A young lunar-survey company has customers waiting for its first maps. It needs an uncrewed probe that orbits the Moon and photographs the ground, wide and close up. The same craft must map surface colour from 450 to 1000 nm and count neutrons as a sign of buried ice. The cameras and the colour instrument must see the same ground at the same time. Mapping must go on while the craft sends data, so the radio has to stay on the Earth while the instruments stay on the Moon.

Two craft are built a year: first one for qualification, then one to fly. The launch crew is small and cannot handle propellants that call for breathing suits. Fuel and oxidiser must not be confused at the pad. Anything that may need replacing before launch should come off without cutting wires or pipes.

The maker is a small sheet-metal and machining shop. Its laser takes sheet up to 1,200 mm wide, and it cannot lay up carbon fibre.

| Need | Target or limit |
|---|---|
| Output | 2 craft a year |
| Propellant carried | 400 kg |
| Mass at launch, fuelled | 700 kg at most |
| Width at launch | inside a 2.3 m circle |
| Launcher's separation ring | 36 M6 bolts on a 610 mm circle |
| Steady launch load | 6 g along the launch axis with 2 g across |
| Orbit | 100 km up, with about 45 minutes of shadow each time round |
| Electrical supply | 28 V |
| Propellant temperature | 5 °C or more in shadow |
| Radio | 8.4 GHz, steered at 2 °/s |
| Pointing | on three axes without propellant, even after one actuator fails |
| Cost, without launch | under 5 million euros a craft |

---

**What launch and orbit ask**

1. **Mass and load.** I budget 200 kg dry. Adding up the pieces gives nearer 230 kg, so I size for 630 kg fuelled. At 6 g that is 630 × 9.81 × 6 = 37 kN. The 2 g across gives 12.4 kN about 0.65 m above the ring, or 8 kN m. Each bolt pitch of the ring then sees up to 37/36 + 4 × 8/(36 × 0.61) = 2.5 kN.

**Tanks that leave the middle free**

2. **Propellants.** Peroxide and kerosene are loaded in splash suits, not breathing suits: 350 kg and 50 kg, or about 252 and 63 litres.

3. **Two stacked ring tanks.** Spheres on the axis, with a tenth of free space, would be 0.81 and 0.51 m across and stack 1.32 m high. The rings take 506 + 40 + 280 = 826 mm. That keeps the mass low, and the main ring's 730 mm bore shelters electronics and wheels. The price is volume: the main ring holds about 420 litres, because its depth follows what hangs in its bore.

4. **Shells.** At two craft a year press dies never pay, so the 3 mm aluminium 6061 shells are spun on mandrels and butt-welded. The outer ones are up to 1,330 mm across. By equal area they start from flat discs of up to 1,660 mm, and the main tank's inner ones from 1,240 mm: too wide for the shop's laser, so these blanks are bought ready cut. Main-tank stress at 3 bar is estimated at up to 66 MPa, against 105 for welded metal.

5. **Helium.** One high-pressure bottle would be smaller, but the shop could not make it. Four spun capsules hold 21 litres each at 20 bar; their hoop stress is 2 × 109/3 = 73 MPa. Three feed the main tank: 990 bar-litres for 760 needed.

6. **Free fall.** Six vanes in each tank lead liquid to a screened ring gallery, so the outlet does not draw gas.

**One load path to the ring**

7. **Walls by duty.** The adapter carries the whole craft inward to the ring, so it is 5 mm thick. The thrust cone carries only a 350 N engine and is 1.5 mm. A welded tube joins the tanks' inner flanges.

**A light deck and a leaning skirt**

8. **Sandwich panels.** The deck is 25 mm thick with 1 mm skins; the solar facets are 13 mm with 0.5 mm skins. Solid plates of equal stiffness would be 15.1 and 7.8 mm thick and add about 90 kg. That makes 720 kg, over the limit. The skins are aluminium because the shop has no carbon lay-up. Each 1,400 mm deck skin is cut as two sheets, the larger 1,170 mm wide, and spliced inside.

9. **Skirt.** Five facets form half an octagon, 712 mm from the axis at the top. The capsules reach 850 mm, so an upright skirt would cut through them. The whole skirt therefore slopes 15° toward its middle facet, which leaves about 34 mm behind the slanted facets. The end facets stay parallel to the axis, so the two capsules there are shifted 125 mm lengthwise; their end bosses clear by about 9 mm.

10. **Deck brackets.** They are titanium, which conducts about a tenth as much heat as aluminium: the deck is a radiator, while the tanks must stay warm.

**Instruments that lie down**

11. **Folded views.** An upright camera with its shade would stand 410 mm high, in the way of the stowed boom, which passes there at about 277 mm. Camera and telescope therefore lie flat, and mirrors turn their views along the spectrometer's line.

**Keeping the dish on the Earth**

12. **A boom with four axes.** A fixed dish would stop mapping during each transmission. A gimbal on the deck would see only the Moon's side of the sky. A 1,430 mm boom leans up to 40° outward and puts the dish's tilt axis about 1,490 mm from the craft's axis; the thrusters end at 941 mm.

13. **Swivel and lift.** Each has a drive cartridge of the same design: 0.35 N m × 120 × 70% = 29 N m, for a reducer rated at 28. An engine burn asks about 3 kg × 1.5 m/s² × 0.9 m = 4 N m. On the ground the boom weighs about 26 N m, so tests need a support. Paired 25 × 37 mm bearings carry the output. The 50 × 0.8 mm tube sees 28,000/1,500 = 19 MPa.

14. **Roll and tilt.** Bought actuators give 5 N m. Their unpowered brakes hold 12 N m, against an estimated 8.4 in launch.

15. **Launch lock.** A bolt seats the boom on a cone with 2,500 N; the boom pulls with an estimated 160 N.

**Turning without propellant**

16. **Four wheels.** Three would meet the pointing need only until one failed. Four stand in a pyramid, 35° from the deck's normal, and any three still span all axes. Following the ground takes about 150 kg m² × 0.00089 rad/s = 0.13 N m s. Each wheel stores 0.0124 × 392 = 4.9 N m s and gives 0.0696 × 2 = 0.14 N m. Twelve 5 N thrusters on outriggers unload them.

**Heat, power and leads**

17. **Blankets.** At 10 °C, 5.6 m² of blanket loses 61 W and the metal through it 13 W. The tank heaters give 140 W.

18. **Battery.** Electronics, instruments and wheels draw 137 W; tank, pod and line heaters 228 W. In 45 minutes that is 274 Wh of the battery's 672.

19. **Wires and hoses.** Looms part at ten connectors under the deck's rim. Several units hang on one loom, so these connectors alone would not free a single valve without cutting its lead. Each latch, isolation and peroxide fill valve, regulator, tank sensor, separation switch, foil heater, heater sleeve and outrigger sun sensor therefore has a small plug of its own: 40 in all, at about 2 g each. Ducts cover the instrument leads, and the antenna's leads run through hollow shafts. Flexible hoses join the tanks, valves and engine.

20. **Cost.** Flight computer, radio and power unit are bought singly, without spares. A failure of any one can end the mission; a second set would strain the price. Whether the company takes that risk is still to be asked.

**Making**

- Spun: tank shells, capsules, adapter, cones, dish. Corners are rounded and walls even.
- Laser-cut, some folded or rolled: skins, vanes, brackets, yokes. Folds use 5052 where the part must bend sharply.
- Turned or milled: housings, shafts, flywheels, thruster pods.
- Sawn from stock: ducts, arms, cleats, boom tube.
- Bent: stainless gas and propellant lines.
- Cut from layered film and taped on: most blankets.
- Bought: engine, thrusters, valves, separation ring, electronics, cells, lenses, detectors, bearings, reducers, honeycomb.

**Assembly and service**

1. Weld each tank round its vanes and gallery; proof-test it. Proof-test each capsule too, with water at 25 bar: 73 × 1.25 = 91 MPa, under the 105 of welded metal. None is filled with helium before that.
2. Set the aft stage, with engine, adapter and capsules, against the main tank.
3. Screw the wheels to their shelf, and the shelf into the bore. The shelf's eight bolts also hold the aft stage.
4. Fit pipes, valves, leak-tested thruster clusters and deck brackets.
5. Build the deck with its electronics, boom and most instruments; bolt it on and mate the rim connectors.
6. Add star tracker, camera and junction box. The fragile solar skirt goes last.

Fuel and oxidiser are served from opposite sides. Their couplings differ in size, and the fuel's threads are left-handed.

**Check against the brief**

| Target | Verdict |
|---|---|
| 2 a year | To be tested on the first craft; no press tooling needed |
| 400 kg propellant | Met: 350 + 50 kg, or 252 and 63 litres in rings that hold about 420 and 195 |
| 700 kg fuelled | Met on estimate, 630 kg; to be weighed |
| 2.3 m circle | Met: about 2.04 m over the skirt's corners, with the boom stowed and the dish facing away from the deck |
| Separation ring | Met: 36 M6 on 610 mm |
| 6 g and 2 g | To be tested. Estimates: 214 of 240 MPa in the ring's web, 90 of 105 at the outrigger doublers, vibration not counted; its stresses must be added before release |
| 45 minutes of shadow | To be tested: the loads above use 41% of the battery, but the antenna's drives and the heaters inside valves, thrusters, engine and battery are not counted. A full power sum must include them, and show that the cells refill the battery in each orbit's sunlight |
| 28 V | Met in voltage: battery, power unit and loads are rated at it. Current isn't shown: the loads counted take 365/28 = 13 of the unit's 20 A, and the others have yet to be summed |
| 5 °C | To be tested in vacuum; by hand sums the tanks lose 74 W and have 140 W. Each thruster pod loses 16 W and has 18, so its heater must grow if the loss proves higher |
| 8.4 GHz at 2 °/s | Frequency and speed are to be tested; mapping while sending is missed as yet. The boom can strike instruments or skirt in some poses, so its controller bars them; for some directions of the Earth this may interrupt mapping. A pose that clears both hardware and views must be worked out for every such direction, with an equally clear way from one pose to the next; where there is none, the boom's length or root must change |
| One actuator lost | Met between unloadings, which use a little propellant: any three wheels span all axes, the weakest with 4.9 × sin 35° = 2.8 N m s for 0.13 needed |
| Same ground | To be tested: the views are laid out parallel, but in some poses the boom, dish or feed can cross them |
| Instruments | Met: wide camera, telescope, spectrometer with a 450 to 1000 nm filter, neutron counter |
| No breathing suits, no mix-up | Met by the propellants, and by opposite service sides and unlike threads |
| Replacement without cutting | Met for wires and bent pipes: deck, skirt and thruster leads unplug, and the valves, regulators, sensors, switches and heaters that share a loom have plugs of their own; the pipes end in ferrule nuts. The hoses' tees and end fittings aren't in the model yet, and must unscrew too |
| 5 million euros | Not costed. Aluminium panels, spun tanks and single electronics serve it; parts and hours must be priced before release |

The model that follows still lacks the hoses' tees and end fittings, and whatever the boom poses may ask of the boom. Both hold up its release.

design.py (build123d, millimetres) builds the pieces and their assembly, and ends with product, the parts list, where each made piece names the folder of its shop programs. Its other words: bodies: what moves as one, the first standing still; joins: how the copies of a body hold; joints: a tree, each at 0 in the pose drawn; couples: gears, screws, belts and cables; cables: drawn only; order: each copy with the way it comes from, and how far; show: about six seconds of the product at work; stands: false if it is held, hung or bolted down; yearly: how many are made in a year; spec: the ratings, loads, sizes and flows of such a product; drives: what moves each axis; tools: tool points with their payload; balances: it walks, flies, swims or balances. Part 1 of 6:

FILE: design.py
"""Lunar mapping orbiter: instrument deck, solar skirt, two ring tanks, four reaction wheels and a four-axis antenna boom."""

import math
import random
from collections import defaultdict
from functools import cache
from typing import NamedTuple

from build123d import *


# Craft axes: Z is the deck's normal, X points to the boom root, Y away from the middle solar facet. The deck's top is Z = 0.
# Sized for a steady launch load of 6 g along Z and 2 g across, with 350 kg of peroxide and 50 kg of kerosene.
AXIS_HEIGHT = 974
CRAFT = Location(Plane((0, 0, AXIS_HEIGHT), x_dir=(0, -1, 0), z_dir=(-1, 0, 0)))

PITCH = {2.5: 0.45, 3: 0.5, 4: 0.7, 5: 0.8, 6: 1, 8: 1.25, 10: 1, 12: 1.75, 14: 1.5, 16: 1.5}
CLEAR = {2.5: 2.9, 3: 3.4, 4: 4.5, 5: 5.5, 6: 6.6, 8: 9}
LEAD_IN = 0.5
SLIP = 0.05  # a pilot's clearance, off the shaft
PRESS = 0.005  # a bearing seat's interference, a side
BOND = 0.2  # clearance of a bonded spigot

DECK_R, DECK_T, DECK_SKIN = 700, 25, 1
DECK_CORE = DECK_T - 2 * DECK_SKIN
TOP_SEAM, BOTTOM_SEAM, SEAM_AT, SPLICE_WIDTH = 210, 315, 470, 50  # each skin is two sheets, spliced inside, toward these azimuths
INSERT_D, SLEEVE_D = 14, 18
HARNESS_HOLE, HARNESS_HOLE_D, ROOT_LEAD, LEAD_HOLE_D = (-25, -130), 50, (444, 70), 24

# Ring tanks at 3 bar, butt-welded on round crowns. The main one holds the peroxide: 49 MPa in its crown seams, 64 in the outer seam, 66 at the strap.
# The aft one has 52 in its crown seams. Welded metal yields at 105
TANK_R, TANK_SEAM_R, TANK_WALL, ROOT_GAP, STRAP_WIDTH = 515, 492, 3, 0.1, 30
MAIN_TOP, MAIN_ARC, MAIN_HALF = -90, 150, 253
AFT_ARC, AFT_HALF, TANK_GAP = 130, 140, 40
MAIN_Z = MAIN_TOP - MAIN_HALF
AFT_Z = MAIN_Z - MAIN_HALF - TANK_GAP - AFT_HALF
FRAME_R, FRAME_BOLT_R, FRAME_SEAT_R = 325, 344, 357  # each tank's inner flange
THRUST_CONE_T = 1.5  # its rim lies on the aft tank's flange
INTERTANK_Z = AFT_Z + TANK_WALL + THRUST_CONE_T
INTERTANK_HALF = (MAIN_Z - TANK_WALL - INTERTANK_Z) / 2  # the tube between both flanges
TANKS = {"Main": (MAIN_HALF, MAIN_ARC, 365, 126), "Aft": (AFT_HALF, AFT_ARC, 366, 124)}  # half depth, outer arc; bore radius and inner arc
PORT_AZIMUTH, PORT_LEAN, PORT_D, PORT_HEIGHT, PORT_SPIGOT, HOSE_HOLE_D = 12, 30, 25, 20, 15, 25
PORT_THREAD, PORT_DEPTH, PORT_STUD = 14, 12, 9  # every fluid port is M14 x 1.5 with a flat sealing face, ISO 9974-1
PORT_UNITS = {"Tank sensor": (14, 40, 26), "Isolation valve": (19, 65, 50)}  # radius, length, height of the hose
LUG_D, LUG_HEIGHT, LUG_SPIGOT = 20, 14, 12
SHOULDER, VALVE_LATITUDE = 17, 82  # latitudes of the bracket seats and the valve seats on the main tank
HEATER_T, TANK_HEATERS, TANK_HEATER_ARC, TANK_HEATER_Z = 0.5, (45, 135, 225, 315), 30, (32, 104)
AFT_HEATER_ARC, AFT_HEATER_LEAN = 60, (55, 67)  # on the aft tank's inner wall, under the close-out

# In free fall the vanes wick liquid to a ring gallery, whose wet screen holds back helium up to 14 kPa in peroxide and 4.7 kPa in kerosene.
# The engine's flow loses about 1.1 and 0.5 kPa in it. The gallery lies on the tank's floor, and under thrust leaves 0.35 litres below its screen
VANES, VANE_T, VANE_WIDTH, VANE_GAP = range(30, 360, 60), 1, 45, 0.05
GALLERY_SIZE, GALLERY_WALL, GALLERY_ARC, GALLERY_WINDOWS, GALLERY_WINDOW_D, SCREEN_T, SCREEN_GAP = 16, 1, 359.9, 36, 11, 0.5, 5
GALLERY_R, FLOOR_GAP, PICKUP_DIP = TANK_R - GALLERY_SIZE // 2, 2, 2

# They shut both tanks in all round. At 10 C in shadow 5.6 m2 of blanket (emittance 0.03) lose 61 W, and the 0.35 m2 of chromated metal
# that stands through them 13 W; the tanks' heaters give 140. A pod loses 16 W and has 18
BLANKET_T, BLANKET_SEAM, BLANKET_EDGE = 0.4, -7, 54
CREASE_STEP, CREASE_HEIGHT = 32, 5.5
CROWN_SHIFT, CROWN_SLOPE, CROWN_LAP, FORE_CROWN_R, WAIST_R = 15, 34, 10, 450, 512  # the crowns' blankets lap over the creased ones
SADDLE_SLIT, SLIT_WIDTH, WAIST_WINDOW = (538, 620), 12, (10, 35)
BLISTER_AT, BLISTER = 375, (72, 55, 72)  # over the kerosene valve: foot radius, top radius, height

# Helium capsules, 21 litres each at 20 bar: (azimuth, shift along their own axis). The two under the skirt are shifted to clear its end facets
CAPSULES = [(45, 0), (135, 0), (225, 125), (315, -125)]
CAPSULE_R, CAPSULE_HALF, CAPSULE_DOME, CAPSULE_WALL, CAPSULE_OUT = 112, 312, 100, 3, 738
BOSS_SIZE, BOSS_LENGTH, BOSS_PORT, BOSS_SCREW = 25, 56, 18, 46
YOKE_TOP, YOKE_T, YOKE_SCREW_R = -608, 8, (630, 730)
YOKES = {"Capsule yoke": CAPSULES[0][1], "Offset yoke": CAPSULES[2][1]}
SADDLE_T, SADDLE_TOE, SADDLE_END = 8, (545, 585), 745
CAPSULE_Z = YOKE_TOP - YOKE_T - BOSS_SIZE / 2
PIPE_D, FEED_PIPE_D, PIPE_WALL, PIPE_BEND, PIPE_SOCKET, UNION_HEIGHT = 12, 8, 1, 30, 10, 24
VALVE_SIZE, VALVE_LUGS, REGULATOR_AZIMUTH = (70, 36, 36), 28, 20  # the azimuth from its capsule
VALVE_SCREWS = [(0, -VALVE_LUGS), (0, VALVE_LUGS)]
BORE_R = 352  # where hoses and looms run up the main tank's bore

# Thruster pods
POD_R, POD_Z, POD_CANT, POD_SPREAD, SHADED_POD = 846, -290, 13, 54, 2
POD_LOBE, POD_DEPTH, POD_RIB, POD_WALL = (96, 62), 62, 90, 4
ARM_SIZE, ARM_WALL, ARM_DROP, FOOT_T, POD_BACK_T = 50, 2, 20, 5, 3
SWEPT_POD, SWEEP = 4, 110  # this pod stands further aft, so that its jets start behind the shifted capsules
# Two doublers carry an outrigger's four lugs, clear of the outer seam, where pressure gives the wall only 45 MPa. In launch their toes reach 90
DOUBLER_SIZE, DOUBLER_T, DOUBLER_CORNER, DOUBLER_SPREAD, FOOT_LUG_Y, VENT_D = (136, 40), 3, 19, 83, 45, 3
DOUBLER_ZS = [MAIN_Z + DOUBLER_SPREAD, MAIN_Z - DOUBLER_SPREAD]
DOUBLER_R, FOOT_LUG_HEIGHT = TANK_R + MAIN_ARC + DOUBLER_T, 17
FOOT_LUG_SLANT = math.degrees(math.asin(FOOT_LUG_Y / DOUBLER_R))
FOOT_R = math.sqrt(DOUBLER_R ** 2 - FOOT_LUG_Y ** 2) + FOOT_LUG_HEIGHT
ARM_LENGTH = POD_R - POD_BACK_T - FOOT_R - FOOT_T
SWEEP_ANGLE = math.degrees(math.atan2(SWEEP, ARM_LENGTH))
FOOT_SCREWS, ARM_WAY_D = [(POD_Z - z, y) for z in DOUBLER_ZS for y in (-FOOT_LUG_Y, FOOT_LUG_Y)], 28
RIB_SIZE, BARRIER_GROOVES = (44, 30), (92, 108)
# Each pod is a manifold. Drilled passages lead from its inlet to three sealed ports, and never meet the dry room for heater and leads
PASSAGE_D, HEADER_D, PASSAGE_X, PASSAGE_Z, PLUG_THREAD, PLUG_STUD = 8, 9, 29, 30, 10, 8
POD_FRONT_WALL, POD_AFT_WALLS, POD_WEB, POD_LEDGE, POD_NOTCH = 11, (15, 27), 18, 19, 6
FILL_AT, FILL_MOUTH, FILL_FOOT_T, FILL_SCREWS = 165, (0, 34, 12), 4, [(-16, 0), (16, 0)]

# Engine bay
ADAPTER_Z, ENGINE_Z, ENGINE_TOP, SEPARATION_PCD, SEPARATION_BOLTS = -1000, -900, -790, 610, 36
ENGINE_FLANGE = (76, 12)
ADAPTER_R, ADAPTER_T, ADAPTER_BEND = 326, 5, 10  # its foot carries the whole craft inward to the separation ring's web
ADAPTER_BORE_R, CLOSEOUT_R = ADAPTER_R - ADAPTER_T, ADAPTER_R + 1
SERVICE_Z, SERVICE_D, SERVICE_BORE, SERVICE_TAIL = -950, 25, 16, 24
# Oxidiser and fuel are served from opposite sides. No two couplings share a thread, and the fuel's are left-handed
SERVICE = {  # azimuth on the adapter, boss, radius and length of the cap
    "Peroxide fill valve": (-32, "Service boss", 11, 34), "Peroxide vent valve": (-46, "Service boss", 9, 28), "Relief valve": (-60, "Service boss", 11.5, 50),
    "Kerosene fill valve": (165, "Fuel boss", 10, 31), "Kerosene vent valve": (150, "Fuel boss", 8, 25), "Arming plug": (125, "Service boss", 11, 22),
}
CONE_WAYS = {"fuel": -PORT_AZIMUTH, "peroxide": -45, "arming": 135}  # azimuths of the thrust cone's holes
SERVICE_BOSS, SERVICE_FLANGE_T, SERVICE_SCREWS = (54, 10), 3, {"Service boss": [(-16, 0), (16, 0)], "Fuel boss": [(0, -19), (0, 19)]}
HOIST_BOSS, HOIST_TAIL, HOIST_AZIMUTHS = (50, 4), 15, range(15, 360, 90)
HOIST_PAD, HOIST_PAD_T, HOIST_PAD_RISE = (100, 90), 4, 18  # a doubler inside the wall: under 40 MPa with the fuelled craft on only two bosses
SWITCH_AZIMUTHS, SWITCH_SCREW_Z, SWITCH_R = (90, 180), (21, 35), 279
RING_HEIGHT, RING_FLANGE, RING_WEB, RING_FOOT = 27, (314, 4), (296, 298.5), (277, 3)  # the separation ring's fly-away half; its foot is the parting face
PLUNGER_AT, PLUNGER_D, PLUNGER_GUIDE_D, PLUNGER_STROKE = 285, 6, 10, 4
WHEEL_OUT, WHEEL_DROP, WHEEL_TILT, WHEEL_BRACKET_T = 170, 100, 35, 5
FRAME_SLEEVE_D = 20
WHEEL_FEET = [(x, y) for x in (48, 282) for y in (-20, 20)]  # a pair close to each leg, so that the wheel cannot rock sideways
WHEEL_AZIMUTHS = range(0, 360, 90)

# Deck brackets and the amplifier's box
BRACKET_AZIMUTHS = range(6, 360, 45)
BRACKET_WIDTH, BRACKET_T, BRACKET_TAB, BRACKET_LUGS, RIM_SCREW_R = 75, 2, 110, 20, 678
BOX_AZIMUTH, BOX_SIZE, BOX_HEIGHT, BOX_WALL = 75, 160, 165, 3
AMPLIFIER_FOOT_T, CLINCH_HOLE = 5, {6: 8.7, 8: 10.5}
AMPLIFIER_SCREWS = [(40, 62), (40, -62), (-40, 66), (-40, -66)]  # through the box's base into four lugs of one height; the wall under them has 72 MPa in launch
PLUGS = {"TNC plug": (11.11, 0.907, 16, 36), "SMA plug": (6.35, 0.706, 8, 16), "Supply plug": (12, 1, 16, 32)}  # thread, pitch, flats, length: 7/16-28, 1/4-36, M12 x 1
JACKS, JACK_Z, JACK_REACH, PLUG_GRIP = {"TNC plug": -30, "SMA plug": 0, "Supply plug": 30}, 35, 10, 5  # the amplifier's jacks stand out through the wall

# Every loom between the deck and the rest parts at a connector under the rim, in reach of a hand
LOOMS = {30: ("pod 4", "pod 1", "tanks", "engine", "arming"), 118: ("pod 2", "wheels", "gas", "pod 3", "skirt")}  # by their bracket's azimuth
BREAK_R, BREAK_Z, BREAK_PITCH, BREAK_T, BREAK_SCREWS = 560, -46, 32, 2, [(540, -48), (540, 48)]
CONNECTOR_D, CONNECTOR_LENGTH, CONNECTOR_TAIL = 16, 32, 14
BULKHEAD_AT, BULKHEAD_ENDS = 90, (-14, 11)  # a patch antenna's coaxial break, beside the others

# Solar skirt: half an octagon that leans outward toward its aft end
SKIRT_APOTHEM, SKIRT_TOP, SKIRT_DEPTH, SKIRT_LEAN = 712, 295, 930, 15
SKIRT_HALF = SKIRT_APOTHEM * math.tan(math.pi / 8)
SKIRT_EDGE = Vector(0, -SKIRT_DEPTH * math.tan(math.radians(SKIRT_LEAN)), -SKIRT_DEPTH)
FACET_SKIN, FACET_CORE = 0.5, 12
FACET_T = FACET_CORE + 2 * FACET_SKIN
CELL, CELL_PITCH, CELL_CROP, CELL_T, CELL_MARGIN, CELL_COLUMNS = (54, 111), (55, 112), 6, 0.5, 25, 8
CLEAT_T, CLEAT_WIDTH, CLEAT_DEPTH, CLEAT_TAIL, CLEAT_SCREWS = 2, 40, 30, -60, [(-48, 0), (12, 0)]  # channels: 30 MPa in launch
PAD_SIZE, PAD_T, PAD_DROP, PAD_SCREWS, FACET_INSERT_D = (100, 80), 3, 32, (38, 28), 12
FACET_LEADS = {"End": (200, 430), "Slant": (180, 438), "Middle": (230, 445)}  # under the cells
CORNER_LENGTH, CORNER_LEG, CORNER_START = 480, 35, 420

# Things on the deck
DUCT_WIDTH, DUCT_HEIGHT, DUCT_WALL = 25, 12, 1.5
DUCTS = {  # start, azimuth, length
    "counter": ((78, -160), 0, 500), "root 1": ((78, -108), 0, 185), "root 2": ((275, -99), 45, 185),
    "spectrometer": ((135, -25), 90, 400), "sun sensor": ((-165, -88), 87, 500), "telescope 1": ((-200, -108), 121, 400),
    "telescope 2": ((-410, 246), 90, 185), "tracker": ((-238, -112), 135, 400), "camera": ((-127, -222), 180, 150),
}
JUNCTION_AT, JUNCTION_SIZE, JUNCTION_HEIGHT, JUNCTION_WALL, JUNCTION_POSTS = (-25, -170), 200, 45, 3, 90
CONTROL_BOARD, CONTROL_BOARD_Z, CONTROL_BOARD_SCREWS, BOARD_POST_R, BOARD_T = (150, 130), 34, (69, 59), 3.5, 1.6
CONTROL_PLUGS = {
    "bus": (-12, -46), "computer": (9, -46), "release": (-38, 54), "swivel motor": (62, -44), "swivel sensor": (62, -30), "lift motor": (62, -16), "lift sensor": (62, -2),
    "roll": (62, 16), "tilt": (62, 39), **{name: (-62, 16 * k - 40) for k, name in enumerate(("spectrometer", "sun sensor", "telescope", "tracker", "counter", "camera"))},
}
CABLE_WAY, FLANGE_T, BRIDGES_AT = (144, 10), 6, 38
BARREL_AT, BARREL_R, BARREL_HEIGHT, BARREL_FLANGE_R, BARREL_FLANGE_T, BARREL_WALL, APERTURE_R = (445, 297), 79, 193, 99, 10, 4, 27
SCOPE_AT, SCOPE_AXIS, SCOPE_R, SCOPE_TUBE_R, SCOPE_MOUNT_T = (235, 490), 100, 65, 45, 4
SCOPE_BODY, SCOPE_TUBE, SCOPE_CAP, SCOPE_SADDLE, SCOPE_PORT, SCOPE_FLAT = 250, (230, 470), (450, 585), 444, 80, 52
SCOPE_BAFFLE = (56, 87, 250)  # root radius, mouth radius, length
SCOPE_WALL, SCOPE_SEAT, DRUM_SEAT = 3, 120, 112
SCOPE_END, SCOPE_SCREW_R, FOLD_R, FOLD_BASE, FOLD_DOWEL = 4, 55, 25, 8, (-15, 0)  # the fold mirror's seat
SCOPE_CELL, SCOPE_LENS, SHIM_T = 215, 225, 2
COLLAR_R, COLLAR_Z, COLLAR_SCREWS, BAND_R, BAND_WIDTH, LOCK_SCREW = 54, 240, range(-15, 200, 30), 55, 12, 30
GUSSET_LENGTH, GUSSET_T = 180, 2
CAMERA_AT, CAMERA_AZIMUTH, CAMERA_AXIS, DRUM_R, DRUM_HALF, DRUM_FLAT = (-406, -186), -75, 140, 89, 85, 78
CAMERA_BAFFLE, RIM_R, RIM_FOOT = (92, 130, 240), 136, (130, 10)
# Both baffles point at the skirt. A mirror in each turns the view out of a side port along Z, the spectrometer's line
MIRROR_Z, MIRROR_SIZE, MIRROR_PAD, MIRROR_BRACKET_T = 44, (84, 60, 10), (8, 2), 3
VIEW_PORTS = {"Camera": (74, 14), "Telescope": (64, 26)}  # across, corner radius
TRACKER_AT, TRACKER_AZIMUTH, TRACKER_SIZE, TRACKER_HEIGHT, TRACKER_WALL, TRACKER_AXIS = (-520, 335), -60, 120, 225, 3, 110
TRACKER_PORT_R, TRACKER_IMAGER = 48, 148  # it looks from the barrel's end through the column and out over the deck's rim
TRACKER_LEAN = 10  # with Z at nadir from 100 km the Moon's limb is 29 degrees off its line; its shade cuts off at 17
TRACKER_RIB, TRACKER_RIBS = (96, 6, 6), (-30, 0, 30)
CAN_AT, CAN_R, CAN_HEIGHT, CAN_SCREW = (330, -455), 42, 200, (125, 95)
RIM_ANTENNA_AZIMUTH, RIM_ANTENNA_R, RIM_ANTENNA_SIZE = 92, 714, (48, 60, 20)
SUN_SENSORS, FINE_SUN_SENSOR = [(-30, -545), (-640, 70)], (75, 620)
LENS_R, LENS_T, OBJECTIVE_LENGTH, BACK_FOCUS, FILTER_T, FILTER_INDEX, SPECTROMETER_SEAT = 30, 10, 45, 13, 1.5, 1.5, 70
CAMERA_IMAGER = 4 + OBJECTIVE_LENGTH  # behind the drum's front face
IMAGER_R, IMAGER_LENGTH, IMAGER_JACK, DETECTOR_R, DETECTOR_DEPTH = 32.5, 70, 8, 16, 12
IMAGER_LEAD = IMAGER_LENGTH - PLUG_GRIP + PLUGS["Supply plug"][3]  # where the lead leaves its plug
LENS_SHIM_T = BACK_FOCUS - DETECTOR_DEPTH  # between an objective and its detector head
FILTER_SHIM_T = LENS_SHIM_T + FILTER_T - FILTER_T / FILTER_INDEX  # the filter moves the focus back
AVIONICS = {  # place under the deck, turn, case size, sockets. They are bedded on the deck, which is their radiator
    "Battery": ((0, 215), 0, (240, 160, 140), 1), "Power unit": ((-215, 0), 90, (200, 140, 100), 16),
    "Computer": ((215, 0), -90, (180, 140, 100), 7), "Transponder": ((0, -255), 180, (180, 130, 90), 6),
    "Inertial unit": ((0, 20), 0, (90, 90, 85), 2),
}
SOCKET_SIZE, SOCKET_PITCH = (32, 16, 12), (38, 18)

ROOT_AT, LIFT_HEIGHT = (565, 70), 104
SWIVEL, LEAN, ROLL, TILT = 6, 26, 27, 131
SWIVEL_RANGE, STOWED, LIFT_TRAVEL, OVERRUN = 90, 80, 120, 3
# For launch a bolt draws a cup on the boom on to a cone on the camera's post with 2500 N; the boom pulls with 160 and shears with 55
STOWED_SWIVEL, LATCH_AT, LATCH_T, LATCH_WALL, LATCH_LUG_T = 8.5, 1011, 25, 4, 10
LATCH_SEAT, HANDLE_AT, HANDLE_D, HANDLE_LENGTH = (30, -55), (32, -16), 8, 50
CONE_R, CONE_RISE, CUP_R, CUP_T, CUP_GAP, CATCHER_LENGTH, RELEASE_BOLT = 10, 5, 12, 7, 1, 27, (6, 20)
REST_HEIGHT, REST_SPIGOT, RELEASE_R, RELEASE_T = 53, (16, 23), 24, 18
BOOM_LENGTH, BOOM_R, BOOM_WALL = 1430, 25, 0.8
TILT_OFFSET, TILT_HEIGHT, DISH_ARM, DISH_ARM_T = 50, 60, 112, 4
COVER_POSTS, COVER_POST_D = [(-26, -26), (26, 26)], 6
TILT_COVER, TILT_LEAD = (70, 1, 94), (TILT_OFFSET - 26, TILT_HEIGHT - 26)  # across, wall, length
DISH_R, DISH_DEPTH, DISH_T, DISH_HUB_R, FEED_R, FEED_LENGTH = 186, 63, 0.8, 24, 14, 465
DISH_FOCUS = (DISH_R - DISH_HUB_R) ** 2 / (4 * (DISH_DEPTH - DISH_T))
DISH_LIP, DISH_LIP_R, FEED_WALL, FEED_PLUG_T, FEED_VENT_R = 5, 3, 0.5, 3, 7
# 8.4 GHz leaves the open waveguide, which cuts off at 7.3, and a splash plate throws it back on the dish from the ring focus
GUIDE_R, GUIDE_FLOOR, FEED_GAP, SPLASH_R, SPLASH_T, WINDOW_LAP = 12, 11, 24, 28, 2, 10
GUIDE_MOUTH, SPLASH_Z, FEED_SPIGOT_R = round(DISH_FOCUS) - FEED_GAP / 2, round(DISH_FOCUS) + FEED_GAP / 2, FEED_R - FEED_WALL - BOND / 2
BASE_R, BASE_T, BASE_DROP, TABLE_R, TABLE_Z, TABLE_T = 88, 11, 32, 85, 12, 12
CHEEK_T, CHEEK_FOOT, DRIVE_CHEEK, IDLER_CHEEK = 10, 42, -72, 56
CHEEK_HEIGHT = LIFT_HEIGHT - TABLE_Z - TABLE_T
HUB_R, HUB_FLAT, HUB_SEAT, HUB_ENDS, STEM_R, IDLER_BORE_R = 30, 23, 52, (-28, 48), 12.5, 14
SWIVEL_STOP_R, LIFT_STOP_R, STOP_SLOT, STOP_DEPTH = 46, 24.3, 7, 6
BOOM_DOWEL, CHEEK_LEAD, CHEEK_LEAD_D = -20.5, (-60, 0), 14
TIE_ROD_AT, TIE_ROD_D = (-52, 26), 14
TUBE_START, TIP_FLANGE, ACTUATOR_FLANGE, ACTUATOR_FACE, TIP_YOKE_T, TIP_YOKE_REACH = 35, 12, 4, 14, 4, 40
ACTUATOR_TAIL = -60  # motor and brake
ARM_REACH = TIP_YOKE_REACH + ACTUATOR_FLANGE - ACTUATOR_FACE
TUBE_END = BOOM_LENGTH - TILT_HEIGHT - ACTUATOR_FACE - TIP_FLANGE

# Drive cartridge of both root axes, along z from its mounting face
DRIVE_FLANGE_R, DRIVE_R, DRIVE_NOSE, NOSE_R, DRIVE_BOLT_R, DRIVE_RATIO = 47, 39, 43, 28, 43, 120
SPLINE_R, SPLINE_BOLT_R, SPLINE_Z, FLEXSPLINE_Z = 35, 31, (-2, 4), 12  # size 20 short-cup strain wave set
STEPPER_R, STEPPER_Z, MOTOR_END = 26, (-18, -4), -30
CUP_PILOT_R, ROTOR_SEAT_R, SPRING_GAP = 12, 10.5 + PRESS, 3  # the 6801s slide in their seats, loaded by a wave spring
DUPLEX_R, DUPLEX_Z = (12.5, 18.5), (23, 37)  # two 71805, back to back
ROTOR_SEATS = [(12 + 2 * PRESS, -25, -20), (13.02, SPLINE_Z[0], FLEXSPLINE_Z), (12 + 2 * PRESS, FLEXSPLINE_Z, 17)]  # d, from, to: 6801, wave generator, 6801
OUTPUT_END, OUTPUT_BOLT_R, CABLE_BORE_R, ROTOR_BORE_R = 48, 8.5, 4, 4.5

# Reaction wheel
WHEEL_R, WHEEL_HEIGHT, WHEEL_BOLT_R, WHEEL_RIM, WHEEL_SPIGOT_R, WHEEL_COVER_R = 102, 102, 95.25, 30, 99.4, 99.7
COVER_STEP, COVER_STEP_Z = 1.3, (16.5, 22)  # the cover's mouth and its screw holes pass clear of the O-ring; the taper behind them leads it in
TOWER_R, TOWER_HEIGHT, WHEEL_MOTOR_R, WHEEL_MOTOR_Z = 30, 52, 22, (20, 44)
WHEEL_BEARINGS, WHEEL_SEAL_Z, WHEEL_BOARD_Z, WHEEL_BOARD_R, WHEEL_SOCKET = (5, 54), 25.5, 10, (32, 80), (0, 60)
WHEEL_MOTOR_PLUG, WHEEL_SUPPLY_PLUG, WHEEL_LEAD_Z, WHEEL_LEAD_HOLE_D = (0, -46), (26, 52), 46.5, 18
WHEEL_WELL = [(42, 90, 3), (TOWER_R, 90, WHEEL_BOARD_Z)]  # inner radius, outer radius, floor
FLYWHEEL_R, FLYWHEEL_RIM, FLYWHEEL_HUB, SET_SCREW_Z = (84, 96), (32, 58), (76, 86), 81
WHEEL_SHAFT_D, WHEEL_SEATS = 14, [(10 + 2 * PRESS, WHEEL_BEARINGS[0], WHEEL_BEARINGS[0] + 8), (10 - 2 * PRESS, WHEEL_BEARINGS[1], FLYWHEEL_HUB[1] - 3)]

UP, DOWN = (0, 0, 1), (0, 0, -1)
HERE, FLIP = Location(), Rot(180, 0, 0)
ON_FLOOR = (Align.CENTER, Align.CENTER, Align.MIN)


# ---------------------------------------------------------------- helpers


def polar(radius, angle):
    return radius * math.cos(math.radians(angle)), radius * math.sin(math.radians(angle))


def circle_of(count, radius, start=0):
    return [polar(radius, start + 360 * k / count) for k in range(count)]


def corners_of(x, y):
    return [(x, y), (-x, y), (-x, -y), (x, -y)]


def frame(origin, z_dir, x_dir=None):
    return Location(Plane(origin, x_dir=x_dir, z_dir=z_dir))


def point(at, *xyz):
    return (at * Pos(*xyz)).position


def direction(at, *xyz):
    return point(at, *xyz) - at.position


def half_section(*corners):
    """The section of a turned piece through corners (r, z) or (r, z, chamfer)."""
    points = []
    for before, corner, after in zip(corners[-1:] + corners[:-1], corners, corners[1:] + corners[:1]):
        here = Vector(corner[:2])
        points += [here + (Vector(n[:2]) - here).normalized() * corner[2] for n in (before, after)] if corner[2:] else [here]
    return Plane.XZ * Face(Wire.make_polygon(points))


def ring_section(inner, outer, z0, z1):
    return half_section((inner, z0), (outer, z0), (outer, z1), (inner, z1))


def rounded_path(points, radii):
    """Straights and arcs through points, with a radius at each inner one."""
    edges, start = [], points[0]
    for before, here, after, radius in zip(points, points[1:], points[2:], radii):
        a, b = (before - here).normalized(), (after - here).normalized()
        half = math.radians(a.get_angle(b)) / 2
        enter, leave = (here + way * (radius / math.tan(half)) for way in (a, b))
        middle = here + (a + b).normalized() * (radius / math.sin(half) - radius)
        edges += [Edge.make_line(start, enter), Edge.make_three_point_arc(enter, middle, leave)]
        start = leave
    return edges + [Edge.make_line(start, points[-1])]


class Wall(NamedTuple):
    """Sheet metal in the XZ plane. It lies to the right of the line through corners (x, z) or (x, z, inside radius)."""

    thickness: float
    corners: list

    def side(self, depth):
        points = [Vector(c[0], 0, c[1]) for c in self.corners]
        ways = [(b - a).normalized() for a, b in zip(points, points[1:])]
        rights = [Vector(w.Z, 0, -w.X) for w in ways]
        mitres = [(a + b) / (1 + a.dot(b)) for a, b in zip(rights[:1] + rights, rights + rights[-1:])]
        radii = [c[2] + (depth if way.dot(right) < 0 else self.thickness - depth) for c, right, way in zip(self.corners[1:], rights, ways[1:])]
        return rounded_path([p + m * depth for p, m in zip(points, mitres)], radii)

    def section(self):
        a, b = self.side(0), self.side(self.thickness)
        return Face(Wire([*a, Edge.make_line(a[-1] @ 1, b[-1] @ 1), *b[::-1], Edge.make_line(b[0] @ 0, a[0] @ 0)]))


class Drilled(NamedTuple):
    """A hole from its mouth. A tapped one has its thread's diameter; a blind one is drilled on for the tap or reamer."""

    at: tuple
    along: tuple
    d: float
    depth: float
    kind: str = "plain"  # or tapped, reamed, flat
    blind: bool = False

    @property
    def drill_d(self):
        return round({"tapped": self.d - PITCH.get(self.d, 0), "reamed": self.d - (0.25 if self.d > 13 else 0.2)}.get(self.kind, self.d) * 20) / 20

    @property
    def drill_depth(self):
        return self.depth + (2 * PITCH[self.d] if self.kind == "tapped" else 0)


def holes(spots, z, along, d, depth, kind="plain", blind=False):
    return [Drilled((x, y, z), along, d, depth, kind, blind) for x, y in spots]


def hole_at(seat, d, depth, kind="plain", blind=False):
    """A hole into the face that a frame stands on."""
    return Drilled(tuple(seat.position), tuple(direction(seat, *DOWN)), d, depth, kind, blind)


def drill(piece):
    """Cuts the piece's listed holes from the part that is being built."""
    alike = defaultdict(list)
    for hole in HOLES[piece]:
        alike[hole._replace(at=None, along=None)].append(frame(hole.at, hole.along))
    for hole, mouths in alike.items():
        with Locations(*mouths):
            Cylinder(hole.d / 2, hole.depth, align=ON_FLOOR, mode=Mode.SUBTRACT)
            if hole.blind and hole.kind != "flat":
                Cylinder(hole.drill_d / 2, hole.drill_depth, align=ON_FLOOR, mode=Mode.SUBTRACT)
                with Locations((0, 0, hole.drill_depth)):
                    Cone(hole.drill_d / 2, 0, 0.3 * hole.drill_d, align=ON_FLOOR, mode=Mode.SUBTRACT)


def pierce(spots, d):
    """Round holes in the sketch that is being drawn."""
    with Locations(*spots):
        Circle(d / 2, mode=Mode.SUBTRACT)


def turned(section, piece=None):
    with BuildPart() as part:
        revolve(section, Axis.Z)
        if piece:
            drill(piece)
    return part.part


def spun(piece):
    return turned(WALLS[piece].section(), piece if piece in HOLES else None)


def square_tube(size, wall, length, piece=None):
    with BuildPart() as tube:
        with BuildSketch():
            RectangleRounded(size, size, 2 * wall)
            RectangleRounded(size - 2 * wall, size - 2 * wall, wall, mode=Mode.SUBTRACT)
        extrude(amount=length)
        if piece:
            drill(piece)
    return tube.part


def mitred_tube(size, wall, length, start, end):
    """Its ends cross the axis at z = 0 and z = length, and rise toward +x by two angles."""
    with BuildPart() as tube:
        add(Pos(0, 0, -size) * square_tube(size, wall, length + 2 * size))
        split(bisect_by=Plane(Rot(0, -start, 0)))
        split(bisect_by=Plane(Pos(0, 0, length) * Rot(0, -end, 0)), keep=Keep.BOTTOM)
    return tube.part


def tube_lid(size, wall, screws=()):
    with BuildPart() as lid:
        with BuildSketch():
            RectangleRounded(size, size, 2 * wall)
            if screws:
                pierce(screws, CLEAR[3])
        extrude(amount=wall)
    return lid.part


# ---------------------------------------------------------------- frames


def on_shoulder(azimuth, height=0, latitude=SHOULDER):
    """On the main tank's forward shoulder: z out of the tank, x aft along it."""
    return Rot(0, 0, azimuth) * Pos(TANK_R, 0, MAIN_TOP - MAIN_ARC) * Rot(0, 90 - latitude, 0) * Pos(0, 0, MAIN_ARC + height)


def valve_seat(azimuth):
    return on_shoulder(azimuth, LUG_HEIGHT, VALVE_LATITUDE)


def port_seat(tank, azimuth=PORT_AZIMUTH):
    """On an inner shell, whose equator is z = 0: z out of the tank, -x toward the craft's axis."""
    half, _, bore, arc = TANKS[tank]
    return Rot(0, 0, azimuth) * Pos(bore + arc, 0, half - arc) * Rot(0, -PORT_LEAN, 0) * Pos(0, 0, arc)


def gallery_height(tank):
    """Of its middle, aft of the tank's equator."""
    return TANKS[tank][0] - TANK_WALL - FLOOR_GAP - SCREEN_T - GALLERY_SIZE / 2


def hose_seat(tank, unit):
    """Where a hose leaves the unit in a tank's port, along -x."""
    side = Pos(0, 0, MAIN_Z if tank == "Main" else AFT_Z) * (HERE if unit == "Tank sensor" else FLIP)
    radius, _, height = PORT_UNITS[unit]
    return side * port_seat(tank) * Pos(-radius, 0, PORT_HEIGHT + height)


def on_wall(radius, azimuth, z):
    """On a wall round the Z axis: z outward, x along the axis."""
    return Rot(0, 0, azimuth) * frame((radius, 0, z), (1, 0, 0), UP)


def yoke_tips(shift):
    """The screws in a capsule's bosses. A saddle lies under the radius to each."""
    return [Vector(CAPSULE_OUT, shift + s * (CAPSULE_HALF + BOSS_SCREW)) for s in (-1, 1)]


def yoke_screws(shift):
    return [tuple(tip.normalized() * r)[:2] for tip in yoke_tips(shift) for r in YOKE_SCREW_R]


def saddle_azimuths():
    return [azimuth + math.degrees(math.atan2(tip.Y, tip.X)) for azimuth, shift in CAPSULES for tip in yoke_tips(shift)]


def bracket_lugs(azimuths):
    return [on_shoulder(a) * Pos(0, y, 0) for a in azimuths for y in (-BRACKET_LUGS, BRACKET_LUGS)]


def box_lug(spot):
    """A lug's top under the box, with x up the wall's slope; its height, and the slope's angle."""
    height = LUG_HEIGHT
    for _ in range(6):
        foot = point(BOX_SEAT, *spot, -height)
        out = foot - Vector(foot.X, foot.Y).normalized() * TANK_R - (0, 0, MAIN_TOP - MAIN_ARC)
        height += out.length - MAIN_ARC
    normal = direction(BOX_SEAT.inverse(), *out)
    return BOX_SEAT * frame((*spot, 0), UP, (-normal.X, -normal.Y, 0)), height, normal.get_angle(Vector(UP))


def facet_plane(kind, side=1):
    """A facet's inner face: x along its forward edge, y aft. z points outward on the +X side and inward on the other."""
    rim = [(SKIRT_APOTHEM, 0), (SKIRT_APOTHEM, -SKIRT_HALF), (SKIRT_HALF, -SKIRT_APOTHEM), (-SKIRT_HALF, -SKIRT_APOTHEM)]
    a, b = (Vector(side * x, y, SKIRT_TOP) for x, y in rim[["End", "Slant", "Middle"].index(kind):][:2])
    return Plane(a, x_dir=b - a, z_dir=(b - a).cross(SKIRT_EDGE))


CLEAT_SPOTS = {"End": ((645, -175), 0), "Slant": (polar(668, -62), -45), "Middle": ((-70, -668), -90)}  # place under the deck, azimuth


def cleat_frame(kind, side=1):
    """x toward its facet, z aft."""
    (x, y), azimuth = CLEAT_SPOTS[kind]
    return Pos(side * x, y, -DECK_T) * Rot(0, 0, azimuth if side > 0 else 180 - azimuth) * FLIP


def pad_seat(kind):
    """In its cleat's frame, on the facet's inner face: z inward."""
    facet, at = facet_plane(kind), cleat_frame(kind)
    out, aft = (facet.z_dir.dot(direction(at, *way)) for way in ((1, 0, 0), UP))
    reach = (facet.origin - point(at, 0, 0, PAD_DROP)).dot(facet.z_dir) / out
    return frame((reach, 0, PAD_DROP), (-out, 0, -aft), (0, 1, 0))


def facet_inserts(kind):
    pad = Location(facet_plane(kind)).inverse() * cleat_frame(kind) * pad_seat(kind)
    return [tuple(point(pad, *spot, 0))[:2] for spot in corners_of(*PAD_SCREWS)]


def corner_wall(kind):
    turn = facet_plane(kind).z_dir.get_angle(facet_plane("Slant").z_dir)
    return Wall(1, [(-CORNER_LEG, 0), (0, 0, 2), polar(CORNER_LEG, -turn)])


def bracket_wall():
    seat = on_shoulder(0, LUG_HEIGHT)
    tail, knee = point(seat, BRACKET_TAB / 2, 0, 0), point(seat, -BRACKET_TAB / 2, 0, 0)
    return Wall(BRACKET_T, [(tail.X, tail.Z), (knee.X, knee.Z, 4), (RIM_SCREW_R - 20, -DECK_T, 4), (DECK_R - 6, -DECK_T)])


def wheel_bracket_wall():
    run, rise = polar(1, WHEEL_TILT)
    (x0, z0), (x1, z1) = ((WHEEL_OUT + s * run, WHEEL_DROP - s * rise) for s in (-130, 115))
    t, r = WHEEL_BRACKET_T, 1.5 * WHEEL_BRACKET_T
    return Wall(t, [(32, t), (x0, t, r), (x0, z0, r), (x1, z1, r), (x1, t, r), (296, t)])


def baffle_wall(root, mouth, length):
    return Wall(1, [(25, 1), (root - 1, 1, 3), (mouth - 1, length)])


VALVE_AZIMUTHS = [*range(0, 360, 90), *(a + REGULATOR_AZIMUTH for a, _ in CAPSULES)]
VALVE_LUG_SEATS = [valve_seat(a) * Pos(*spot, -LUG_HEIGHT) for a in VALVE_AZIMUTHS for spot in VALVE_SCREWS]
LUG_SEATS = bracket_lugs(BRACKET_AZIMUTHS) + VALVE_LUG_SEATS
FOOT_LUGS = [frame((FOOT_R, y, POD_Z - x), (1, 0, 0), (0, -y, 0)) for x, y in FOOT_SCREWS]  # their tops
BOX_SEAT = on_shoulder(BOX_AZIMUTH, LUG_HEIGHT)
BOX_LUG_HEIGHT, BOX_LUG_SLANT = (round(size, 1) for size in box_lug(AMPLIFIER_SCREWS[0])[1:])
BREAK_SEATS = [frame((BREAK_R, BREAK_PITCH * (k - 2), BREAK_Z), (1, 0, 0), (0, 1, 0)) for k in range(5)]
BULKHEAD_SEAT = frame((BREAK_R, BULKHEAD_AT, BREAK_Z), (1, 0, 0), (0, 1, 0))
JACK_SEATS = {name: frame((-BOX_SIZE / 2, y, JACK_Z), (-1, 0, 0), (0, 1, 0)) for name, y in JACKS.items()}  # on the box's wall
AMPLIFIER_PLUGS = {name: BOX_SEAT * Pos(0, 0, BOX_WALL) * seat * Pos(0, 0, JACK_REACH - PLUG_GRIP) for name, seat in JACK_SEATS.items()}
FACETS = [("End", 1), ("Slant", 1), ("Middle", 1), ("Slant", -1), ("End", -1)]
ACROSS = frame((0, 0, 0), (0, 1, 0), UP)  # z along a hinge's Y, x along the link
SCOPE = frame((*SCOPE_AT, SCOPE_AXIS), (-1, 0, 0), (0, -1, 0))  # z along the tube, x along the baffle
SCOPE_MOUNT = Pos(*SCOPE_AT, 0) * Rot(0, 0, 180)
SCOPE_IMAGER = SCOPE * Pos(0, 0, SCOPE_CAP[1] - 32 - IMAGER_LENGTH)
CAMERA = Pos(*CAMERA_AT, 0) * Rot(0, 0, CAMERA_AZIMUTH)
DRUM = CAMERA * frame((0, 0, CAMERA_AXIS), (1, 0, 0), DOWN)
BAFFLE_SEATS = {  # z along the baffle, x toward its port
    name: frame(seat.position, direction(seat, *UP), UP)
    for name, seat in (("Camera", DRUM * Pos(0, 0, DRUM_HALF)), ("Telescope", SCOPE * on_wall(SCOPE_FLAT, 0, SCOPE_PORT)))
}
MIRROR_SEAT = Pos(0, 0, MIRROR_Z) * Rot(0, -45, 0)  # in a baffle, on the mirror's face: z into the metal
MIRROR_BACK = MIRROR_SIZE[2] + MIRROR_PAD[1]
TRACKER = Pos(*TRACKER_AT, 0) * Rot(0, 0, TRACKER_AZIMUTH)
COLUMN = TRACKER * Pos(0, 0, FLANGE_T) * Rot(0, -TRACKER_LEAN, 0)
TRACKER_FRONT = COLUMN * on_wall(TRACKER_SIZE / 2, 0, TRACKER_AXIS)
IMAGER_PLUG = Pos(0, 0, IMAGER_LENGTH - PLUG_GRIP)
ROOT = Pos(*ROOT_AT, 0)
FORK = ROOT * Rot(0, 0, SWIVEL)
HINGE = FORK * Pos(0, 0, LIFT_HEIGHT)
BOOM = HINGE * Rot(0, -LEAN, 0)
CUP_SEAT = frame((*LATCH_SEAT, LATCH_T / 2), (1, 0, 0), DOWN)  # in the latch fitting: z the way in which the boom lifts off
LATCH = Pos(0, 0, LATCH_AT - LATCH_T / 2)
STOWED_BOOM = ROOT * Rot(0, 0, STOWED_SWIVEL) * Pos(0, 0, LIFT_HEIGHT) * Rot(0, -STOWED, 0)
REST = STOWED_BOOM * LATCH * CUP_SEAT * Pos(0, 0, -CUP_T - CUP_GAP - RELEASE_T - REST_HEIGHT)  # on the camera's drum
ROLL_CASE = BOOM * Pos(0, 0, TUBE_END + TIP_FLANGE)
TIP_YOKE = ROLL_CASE * Pos(0, 0, ACTUATOR_FACE) * Rot(0, 0, ROLL - 90)
TILT_CASE = TIP_YOKE * frame((TIP_YOKE_REACH + ACTUATOR_FLANGE, TILT_OFFSET, TILT_HEIGHT), (-1, 0, 0), UP)
ARM = TILT_CASE * Pos(0, 0, ACTUATOR_FACE) * Rot(0, 0, TILT)
DISH = ARM * frame((DISH_ARM, 0, ARM_REACH), (1, 0, 0), UP)
UNITS = {name: Pos(*at, -DECK_T) * Rot(0, 0, turn) * Rot(180, 0, 0) for name, (at, turn, *_) in AVIONICS.items()}
LOBES = [Pos(0, side * POD_SPREAD, 0) * Rot(0, 0, side * POD_CANT) for side in (1, -1)]
THRUSTER_SEATS = [lobe * frame((POD_LOBE[0] / 2, 0, PASSAGE_Z), (1, 0, 0), DOWN) for lobe in LOBES] + [frame((RIB_SIZE[0] / 2, 0, POD_RIB - 12), (1, 0, 0), (0, -1, 0))]
POD_INLET, POD_LEAD, HEATER_SEAT = (-RIB_SIZE[0] / 2, 0, POD_RIB - 14), (0, -POD_SPREAD), LOBES[0] * Pos(7, -4, 0)
INLET_SEAT, POD_SOCKET = frame(POD_INLET, (-1, 0, 0)), LOBES[1] * Pos(-8, -4, -POD_BACK_T) * FLIP
POD_NOSE = frame((point(LOBES[0], POD_LOBE[0] / 2, -POD_LOBE[1] / 2, 0).X, 0, PASSAGE_Z), (1, 0, 0), DOWN)
BRANCH = point(LOBES[0], PASSAGE_X, 0, 0).Y / math.cos(math.radians(POD_CANT))  # from an outer port to the pod's middle
PASSAGES = [  # plugged mouth, diameter, depth: down from the inlet, aft through the web, and out to each side
    (Pos(0, 0, POD_RIB), PASSAGE_D, POD_RIB - PASSAGE_Z),
    (frame((POD_INLET[0], 0, PASSAGE_Z), (-1, 0, 0)), HEADER_D, round(point(LOBES[0], PASSAGE_X + HEADER_D / 2, -BRANCH, 0).X - POD_INLET[0])),
    *((lobe * frame((PASSAGE_X, side * POD_LOBE[1] / 2, PASSAGE_Z), (0, side, 0)), PASSAGE_D, round(POD_LOBE[1] / 2 + BRANCH)) for lobe, side in zip(LOBES, (1, -1))),
]
ARM_SEAT = frame((ARM_DROP + ARM_SIZE / 2, 0, -POD_BACK_T - ARM_LENGTH / 2), (1, 0, 0), UP)  # on the arm's aft face
FILL_SEAT = frame((FOOT_R + FOOT_T, 0, POD_Z - FILL_AT), (1, 0, 0), DOWN)
POD_SCREWS = [tuple(point(lobe, x, side * y, 0))[:2] for lobe, side in zip(LOBES, (1, -1)) for x, y in ((40, 23), (-40, -15))]

# What is screwed to the deck's top: its frame, its screws, and the thickness under their heads
FEET = {
    "Spectrometer barrel": (Pos(*BARREL_AT, 0), circle_of(3, BARREL_FLANGE_R - 9, 30), BARREL_FLANGE_T),
    "Telescope mount": (SCOPE_MOUNT, [(x, y) for x in (30, 410) for y in (-60, 60)], SCOPE_MOUNT_T),
    "Camera pedestal": (CAMERA, [polar(104, a) for a in (75, 105, 255, 285)], FLANGE_T),
    "Tracker base": (TRACKER, [(72, 45), (72, -45), (-45, 72)], FLANGE_T),
    "Detector can": (Pos(*CAN_AT, 0), circle_of(3, CAN_R + 9), FLANGE_T),
    "Junction cover": (Pos(*JUNCTION_AT, 0), corners_of(JUNCTION_POSTS, JUNCTION_POSTS), FLANGE_T),
    "Gimbal base": (ROOT, circle_of(4, 76, 45), FLANGE_T),
    "Fine sun sensor": (Pos(*FINE_SUN_SENSOR, 0), [(-52, 0), (52, 0)], FLANGE_T),
    "Rim antenna": (Rot(0, 0, RIM_ANTENNA_AZIMUTH) * Pos(RIM_ANTENNA_R, 0, 0), [(-38, -16), (-38, 16)], FLANGE_T),
}
UNIT_FEET = {name: corners_of(size[0] / 2 + 8, size[1] / 2 - 12) for name, (_, _, size, _) in AVIONICS.items()}
TOP_INSERTS = [tuple(point(at, *spot, 0))[:2] for at, spots, _ in FEET.values() for spot in spots]
UNDER_INSERTS = [tuple(point(UNITS[name], *spot, 0))[:2] for name, spots in UNIT_FEET.items() for spot in spots]
UNDER_INSERTS += [tuple(point(Rot(0, 0, azimuth), *spot, 0))[:2] for azimuth in LOOMS for spot in BREAK_SCREWS]
SPLICE_SEATS = [Rot(0, 0, BOTTOM_SEAM), Rot(0, 0, TOP_SEAM) * Pos(0, 0, DECK_CORE - DECK_SKIN)]
BRACKET_SLEEVES = [polar(RIM_SCREW_R, a) for a in BRACKET_AZIMUTHS]
CLEAT_SLEEVES = [tuple(point(cleat_frame(*facet), *spot, 0))[:2] for facet in FACETS for spot in CLEAT_SCREWS]


# ---------------------------------------------------------------- sections of spun and folded pieces


def outer_shell(arc, half):
    """From the crown, whose outer face is z = 0, to the tank's equator."""
    r = TANK_R + arc - TANK_WALL
    return Wall(TANK_WALL, [(TANK_SEAM_R, TANK_WALL), (r, TANK_WALL, arc - TANK_WALL), (r, half)])


def inner_shell(tank):
    """From the flange at the tank's equator, z = 0, to the crown, where it butts on the outer shell."""
    half, _, bore, arc = TANKS[tank]
    return Wall(TANK_WALL, [(FRAME_R, TANK_WALL), (bore, TANK_WALL, 6), (bore, half, arc - TANK_WALL), (TANK_SEAM_R - ROOT_GAP, half)])


def mirror_wall():
    tip = point(MIRROR_SEAT, MIRROR_SIZE[0] / 4, 0, MIRROR_BACK + MIRROR_BRACKET_T)
    return Wall(MIRROR_BRACKET_T, [(FOLD_R + 9, 1), (tip.X - tip.Z + 1, 1, 10), (tip.X, tip.Z)])


def crown_wall(arc, inner):
    """A blanket on a tank's crown, z = 0, that falls over its shoulder."""
    reach = (arc + BLANKET_T) * math.tan(math.radians(CROWN_SLOPE / 2))
    knee, (run, drop) = TANK_R + CROWN_SHIFT + reach, polar(reach + CROWN_LAP, CROWN_SLOPE)
    return Wall(BLANKET_T, [(inner, BLANKET_T), (knee, BLANKET_T, arc), (knee + run, BLANKET_T - drop)])


def engine_blanket_wall():
    """From the engine's flange to the adapter's aft face, z = 0; the hot chamber stays outside."""
    top = ENGINE_Z - ENGINE_FLANGE[1] - ADAPTER_Z
    return Wall(BLANKET_T, [(ENGINE_FLANGE[0] - 20, top), (ENGINE_FLANGE[0] + 4, top, 6), (PLUNGER_AT - 12, 0, 6), (RING_WEB[0] - 0.5, 0)])


ADAPTER_HEIGHT, CONE_HEIGHT = AFT_Z - TANK_WALL - ADAPTER_Z, INTERTANK_Z - ENGINE_Z
WALLS = {
    "Main fore shell": outer_shell(MAIN_ARC, MAIN_HALF),
    "Main rear shell": outer_shell(MAIN_ARC, MAIN_HALF),
    "Main inner shell": inner_shell("Main"),
    "Aft outer shell": outer_shell(AFT_ARC, AFT_HALF),
    "Aft inner shell": inner_shell("Aft"),
    "Capsule half": Wall(CAPSULE_WALL, [(3, CAPSULE_WALL), (CAPSULE_R - CAPSULE_WALL, CAPSULE_WALL, CAPSULE_DOME - CAPSULE_WALL), (CAPSULE_R - CAPSULE_WALL, CAPSULE_HALF)]),
    "Intertank shell": Wall(3, [(FRAME_R, 3), (FRAME_SEAT_R, 3, 6), (FRAME_SEAT_R, INTERTANK_HALF)]),
    "Launch adapter": Wall(ADAPTER_T, [(290, ADAPTER_T), (ADAPTER_BORE_R, ADAPTER_T, ADAPTER_BEND), (ADAPTER_BORE_R, ADAPTER_HEIGHT, ADAPTER_BEND), (FRAME_SEAT_R, ADAPTER_HEIGHT)]),
    "Thrust cone": Wall(THRUST_CONE_T, [(52, THRUST_CONE_T), (85, THRUST_CONE_T, 10), (314, CONE_HEIGHT, 10), (FRAME_SEAT_R, CONE_HEIGHT)]),
    "Wheel cover": Wall(1, [(0, 1), (26, 1, 10), (WHEEL_COVER_R, 30, 8), (WHEEL_COVER_R, WHEEL_HEIGHT - COVER_STEP_Z[1], 6),
                            (WHEEL_COVER_R + COVER_STEP, WHEEL_HEIGHT - COVER_STEP_Z[0], 6), (WHEEL_COVER_R + COVER_STEP, WHEEL_HEIGHT - 7)]),
    "Telescope baffle": baffle_wall(*SCOPE_BAFFLE),
    "Camera baffle": baffle_wall(*CAMERA_BAFFLE),
    "Mirror bracket": mirror_wall(),
    "Fore crown blanket": crown_wall(MAIN_ARC, FORE_CROWN_R),
    "Rear crown blanket": crown_wall(MAIN_ARC, TANK_SEAM_R),
    "Saddle blanket": crown_wall(AFT_ARC, TANK_SEAM_R),
    "Closeout blanket": crown_wall(AFT_ARC, CLOSEOUT_R),
    "Engine blanket": engine_blanket_wall(),
    "Deck bracket": bracket_wall(),
    "Wheel bracket": wheel_bracket_wall(),
    "Connector bracket": Wall(BREAK_T, [(BREAK_R - 30, -DECK_T), (BREAK_R, -DECK_T, 3), (BREAK_R, BREAK_Z - 16)]),
    "End corner": corner_wall("End"),
    "Middle corner": corner_wall("Middle"),
    "Telescope mount": Wall(SCOPE_MOUNT_T, [(0, 180), (0, SCOPE_MOUNT_T, 5), (SCOPE_SADDLE, SCOPE_MOUNT_T, 5), (SCOPE_SADDLE, 180)]),
    "Tip yoke": Wall(TIP_YOKE_T, [(-20, TIP_YOKE_T), (TIP_YOKE_REACH - TIP_YOKE_T, TIP_YOKE_T, 5), (TIP_YOKE_REACH - TIP_YOKE_T, TILT_HEIGHT + TILT_COVER[0] / 2)]),
    "Dish arm": Wall(DISH_ARM_T, [(-20, DISH_ARM_T), (DISH_ARM - DISH_ARM_T, DISH_ARM_T, 5), (DISH_ARM - DISH_ARM_T, ARM_REACH + 18)]),
}


# ---------------------------------------------------------------- pipe runs


UNION_SEAT = UNION_HEIGHT - PIPE_SOCKET
BOSS_PIPE_Z = CAPSULE_Z + BOSS_SIZE / 2 + UNION_SEAT


def from_valve(azimuth, length):
    return tuple(point(valve_seat(azimuth), VALVE_SIZE[0] / 2 - PIPE_SOCKET + length, 0, VALVE_SIZE[2] / 2))


def pressurant_run(shift):
    """From a capsule's boss over the main tank to its regulator, in the capsule's frame."""
    s = shift + CAPSULE_HALF + BOSS_PORT
    over = [(705, 262, -380), (685, 250, -150)] if shift else [(765, 345, -480), (742, 312, -390), (742, 300, -230), (705, 262, -115)]
    return [(CAPSULE_OUT, s, BOSS_PIPE_Z), (CAPSULE_OUT, s, BOSS_PIPE_Z + (70 if shift else 36)), *over, from_valve(REGULATOR_AZIMUTH, 88), from_valve(REGULATOR_AZIMUTH, 0)]


def fill_run(shift):
    """From a capsule's other boss to its fill valve on the next outrigger's foot."""
    s, mouth = shift - CAPSULE_HALF - BOSS_PORT, Rot(0, 0, -CAPSULES[0][0]) * FILL_SEAT * Pos(*FILL_MOUTH)
    return [(CAPSULE_OUT, s, BOSS_PIPE_Z), (CAPSULE_OUT, s, BOSS_PIPE_Z + 46), (*polar(702, -33), -485), *(tuple(point(mouth, 0, y, 0)) for y in (36, -PIPE_SOCKET))]


def feed_run(sweep):
    """From a latch valve to its pod's inlet."""
    r = POD_R + POD_INLET[2]
    return [from_valve(0, 0), from_valve(0, 145), (785, 0, -198), (r, 0, -205), (r, 0, POD_Z - sweep - POD_INLET[0] + UNION_SEAT)]


def pickup_run():
    """From an outlet's spigot over to the gallery's top, in the outlet's frame."""
    seat = port_seat("Aft", 0)
    knee = (seat.position.X - GALLERY_R) / math.sin(math.radians(PORT_LEAN))
    return [(0, 0, -PORT_SPIGOT), (0, 0, knee), tuple(point(seat.inverse(), GALLERY_R, 0, gallery_height("Aft") - GALLERY_SIZE / 2 + PICKUP_DIP))]


RISER_RUN = [(BORE_R, 0, MAIN_TOP - 130), (BORE_R, 0, -55), *(from_valve(0, PIPE_SOCKET - VALVE_SIZE[0] - reach) for reach in (35, 0))]  # a hose, out of the bore to a latch valve
HANDS = {0: "Upper", 125: "Far", -125: "Near"}  # capsules by their shift
PIPES = {  # diameter, corners
    "Thruster feed line": (FEED_PIPE_D, feed_run(0)),
    "Long feed line": (FEED_PIPE_D, feed_run(SWEEP)),
    "Pickup tube": (PIPE_D, pickup_run()),
    **{f"{hand} pressurant line": (PIPE_D, pressurant_run(shift)) for shift, hand in HANDS.items()},
    **{f"{hand} fill line": (PIPE_D, fill_run(shift)) for shift, hand in HANDS.items()},
}


# ---------------------------------------------------------------- drilled, reamed and tapped holes


def spigot_hole(seat):
    return hole_at(seat * Pos(0, 0, 1), LUG_SPIGOT, TANK_WALL + 2)


def hose_hole(tank, unit, radius, foot, wall=3):
    """Where a port's hose passes a wall that stands on z = foot."""
    start, way = hose_seat(tank, unit).position, direction(hose_seat(tank, unit), -1, 0, 0)
    spot = start + way * ((math.hypot(start.X, start.Y) - radius) / math.hypot(way.X, way.Y))
    return hole_at(on_wall(radius + 1, math.copysign(PORT_AZIMUTH, spot.Y), round(spot.Z - foot)), HOSE_HOLE_D, wall + 3)


def baffle_holes(name, housing):
    return [hole_at(housing.inverse() * BAFFLE_SEATS[name] * Pos(*spot, 0), 4, 11, "tapped", name == "Camera") for spot in BAFFLE_SCREWS]


SEPARATION_NUTS = circle_of(SEPARATION_BOLTS, SEPARATION_PCD / 2, 5)
FRAME_BOLTS = circle_of(8, FRAME_BOLT_R, 22.5)
ENGINE_BOLTS = circle_of(4, 66, 45)
BAFFLE_SCREWS, MIRROR_SCREWS = corners_of(13, 36), circle_of(3, 14)
SCOPE_SCREWS, SCOPE_DOWEL = circle_of(6, SCOPE_SCREW_R, 30), polar(SCOPE_SCREW_R, 180)
DRUM_SCREWS = [(-30, 0), (30, 0)]
RADIATOR_SCREWS = corners_of(45, 45)
PLUNGERS = [polar(PLUNGER_AT, a) for a in SWITCH_AZIMUTHS]
DRIVE_BOLTS = circle_of(6, DRIVE_BOLT_R, 30)
SPLINE_BOLTS = circle_of(6, SPLINE_BOLT_R, 30)
SENSOR_LEAD = [(-SPLINE_BOLT_R, 0)]
RETAINER_SCREWS = circle_of(3, 22.7)
FLEXSPLINE_SCREWS = circle_of(8, 15.5)  # 46 N m by friction
OUTPUT_BOLTS = circle_of(4, OUTPUT_BOLT_R, 45)
OUTPUT_DOWELS = circle_of(2, OUTPUT_BOLT_R)
IDLER_SCREWS = [polar(29.5, a) for a in (70, 160, 250)]  # clear of the stop track
CHEEK_SCREWS, CHEEK_DOWELS = (-25, 25), (-35, 35)  # each foot is milled and reamed from its cheek's bore
TABLE_SCREWS, TABLE_DOWELS = ([(x, y + CHEEK_T / 2) for x in row for y in (DRIVE_CHEEK, IDLER_CHEEK)] for row in (CHEEK_SCREWS, CHEEK_DOWELS))
CASE_SCREWS, HORN_SCREWS, FEED_SCREWS = circle_of(4, 25, 45), circle_of(3, 11.5), circle_of(3, 8.5)
WHEEL_BOLTS, CAP_SCREWS, WHEEL_BOARD_SCREWS = circle_of(6, WHEEL_BOLT_R, 30), circle_of(3, 26), circle_of(3, 37, 60)
COVER_SCREWS, COVER_SCREW_Z, KEEPER_SCREWS = range(15, 360, 30), 12, circle_of(3, 16.2, 30)
CHEEK_HOLES = [Drilled((-CHEEK_HEIGHT, y, CHEEK_T / 2), (1, 0, 0), 5, 12, "tapped", True) for y in CHEEK_SCREWS] + holes([TIE_ROD_AT], CHEEK_T, DOWN, CLEAR[4], CHEEK_T)
CHEEK_HOLES += [Drilled((-CHEEK_HEIGHT, y, CHEEK_T / 2), (1, 0, 0), 4.02, 6, "reamed", True) for y in CHEEK_DOWELS]

HOLES = {
    "Main fore shell": [spigot_hole((Pos(0, 0, MAIN_TOP) * FLIP).inverse() * seat) for seat in LUG_SEATS],
    **{f"{tank} inner shell": holes(FRAME_BOLTS, 0, UP, CLEAR[8], TANK_WALL) + [spigot_hole(port_seat(tank))] for tank in TANKS},
    "Tank lug": holes([(0, 0)], LUG_HEIGHT, DOWN, 6, 13, "tapped", True),
    "Tank port": holes([(0, 0)], PORT_HEIGHT, DOWN, PORT_THREAD, PORT_DEPTH, "tapped", True) + holes([(0, 0)], -PORT_SPIGOT, UP, 8, PORT_SPIGOT + 5),
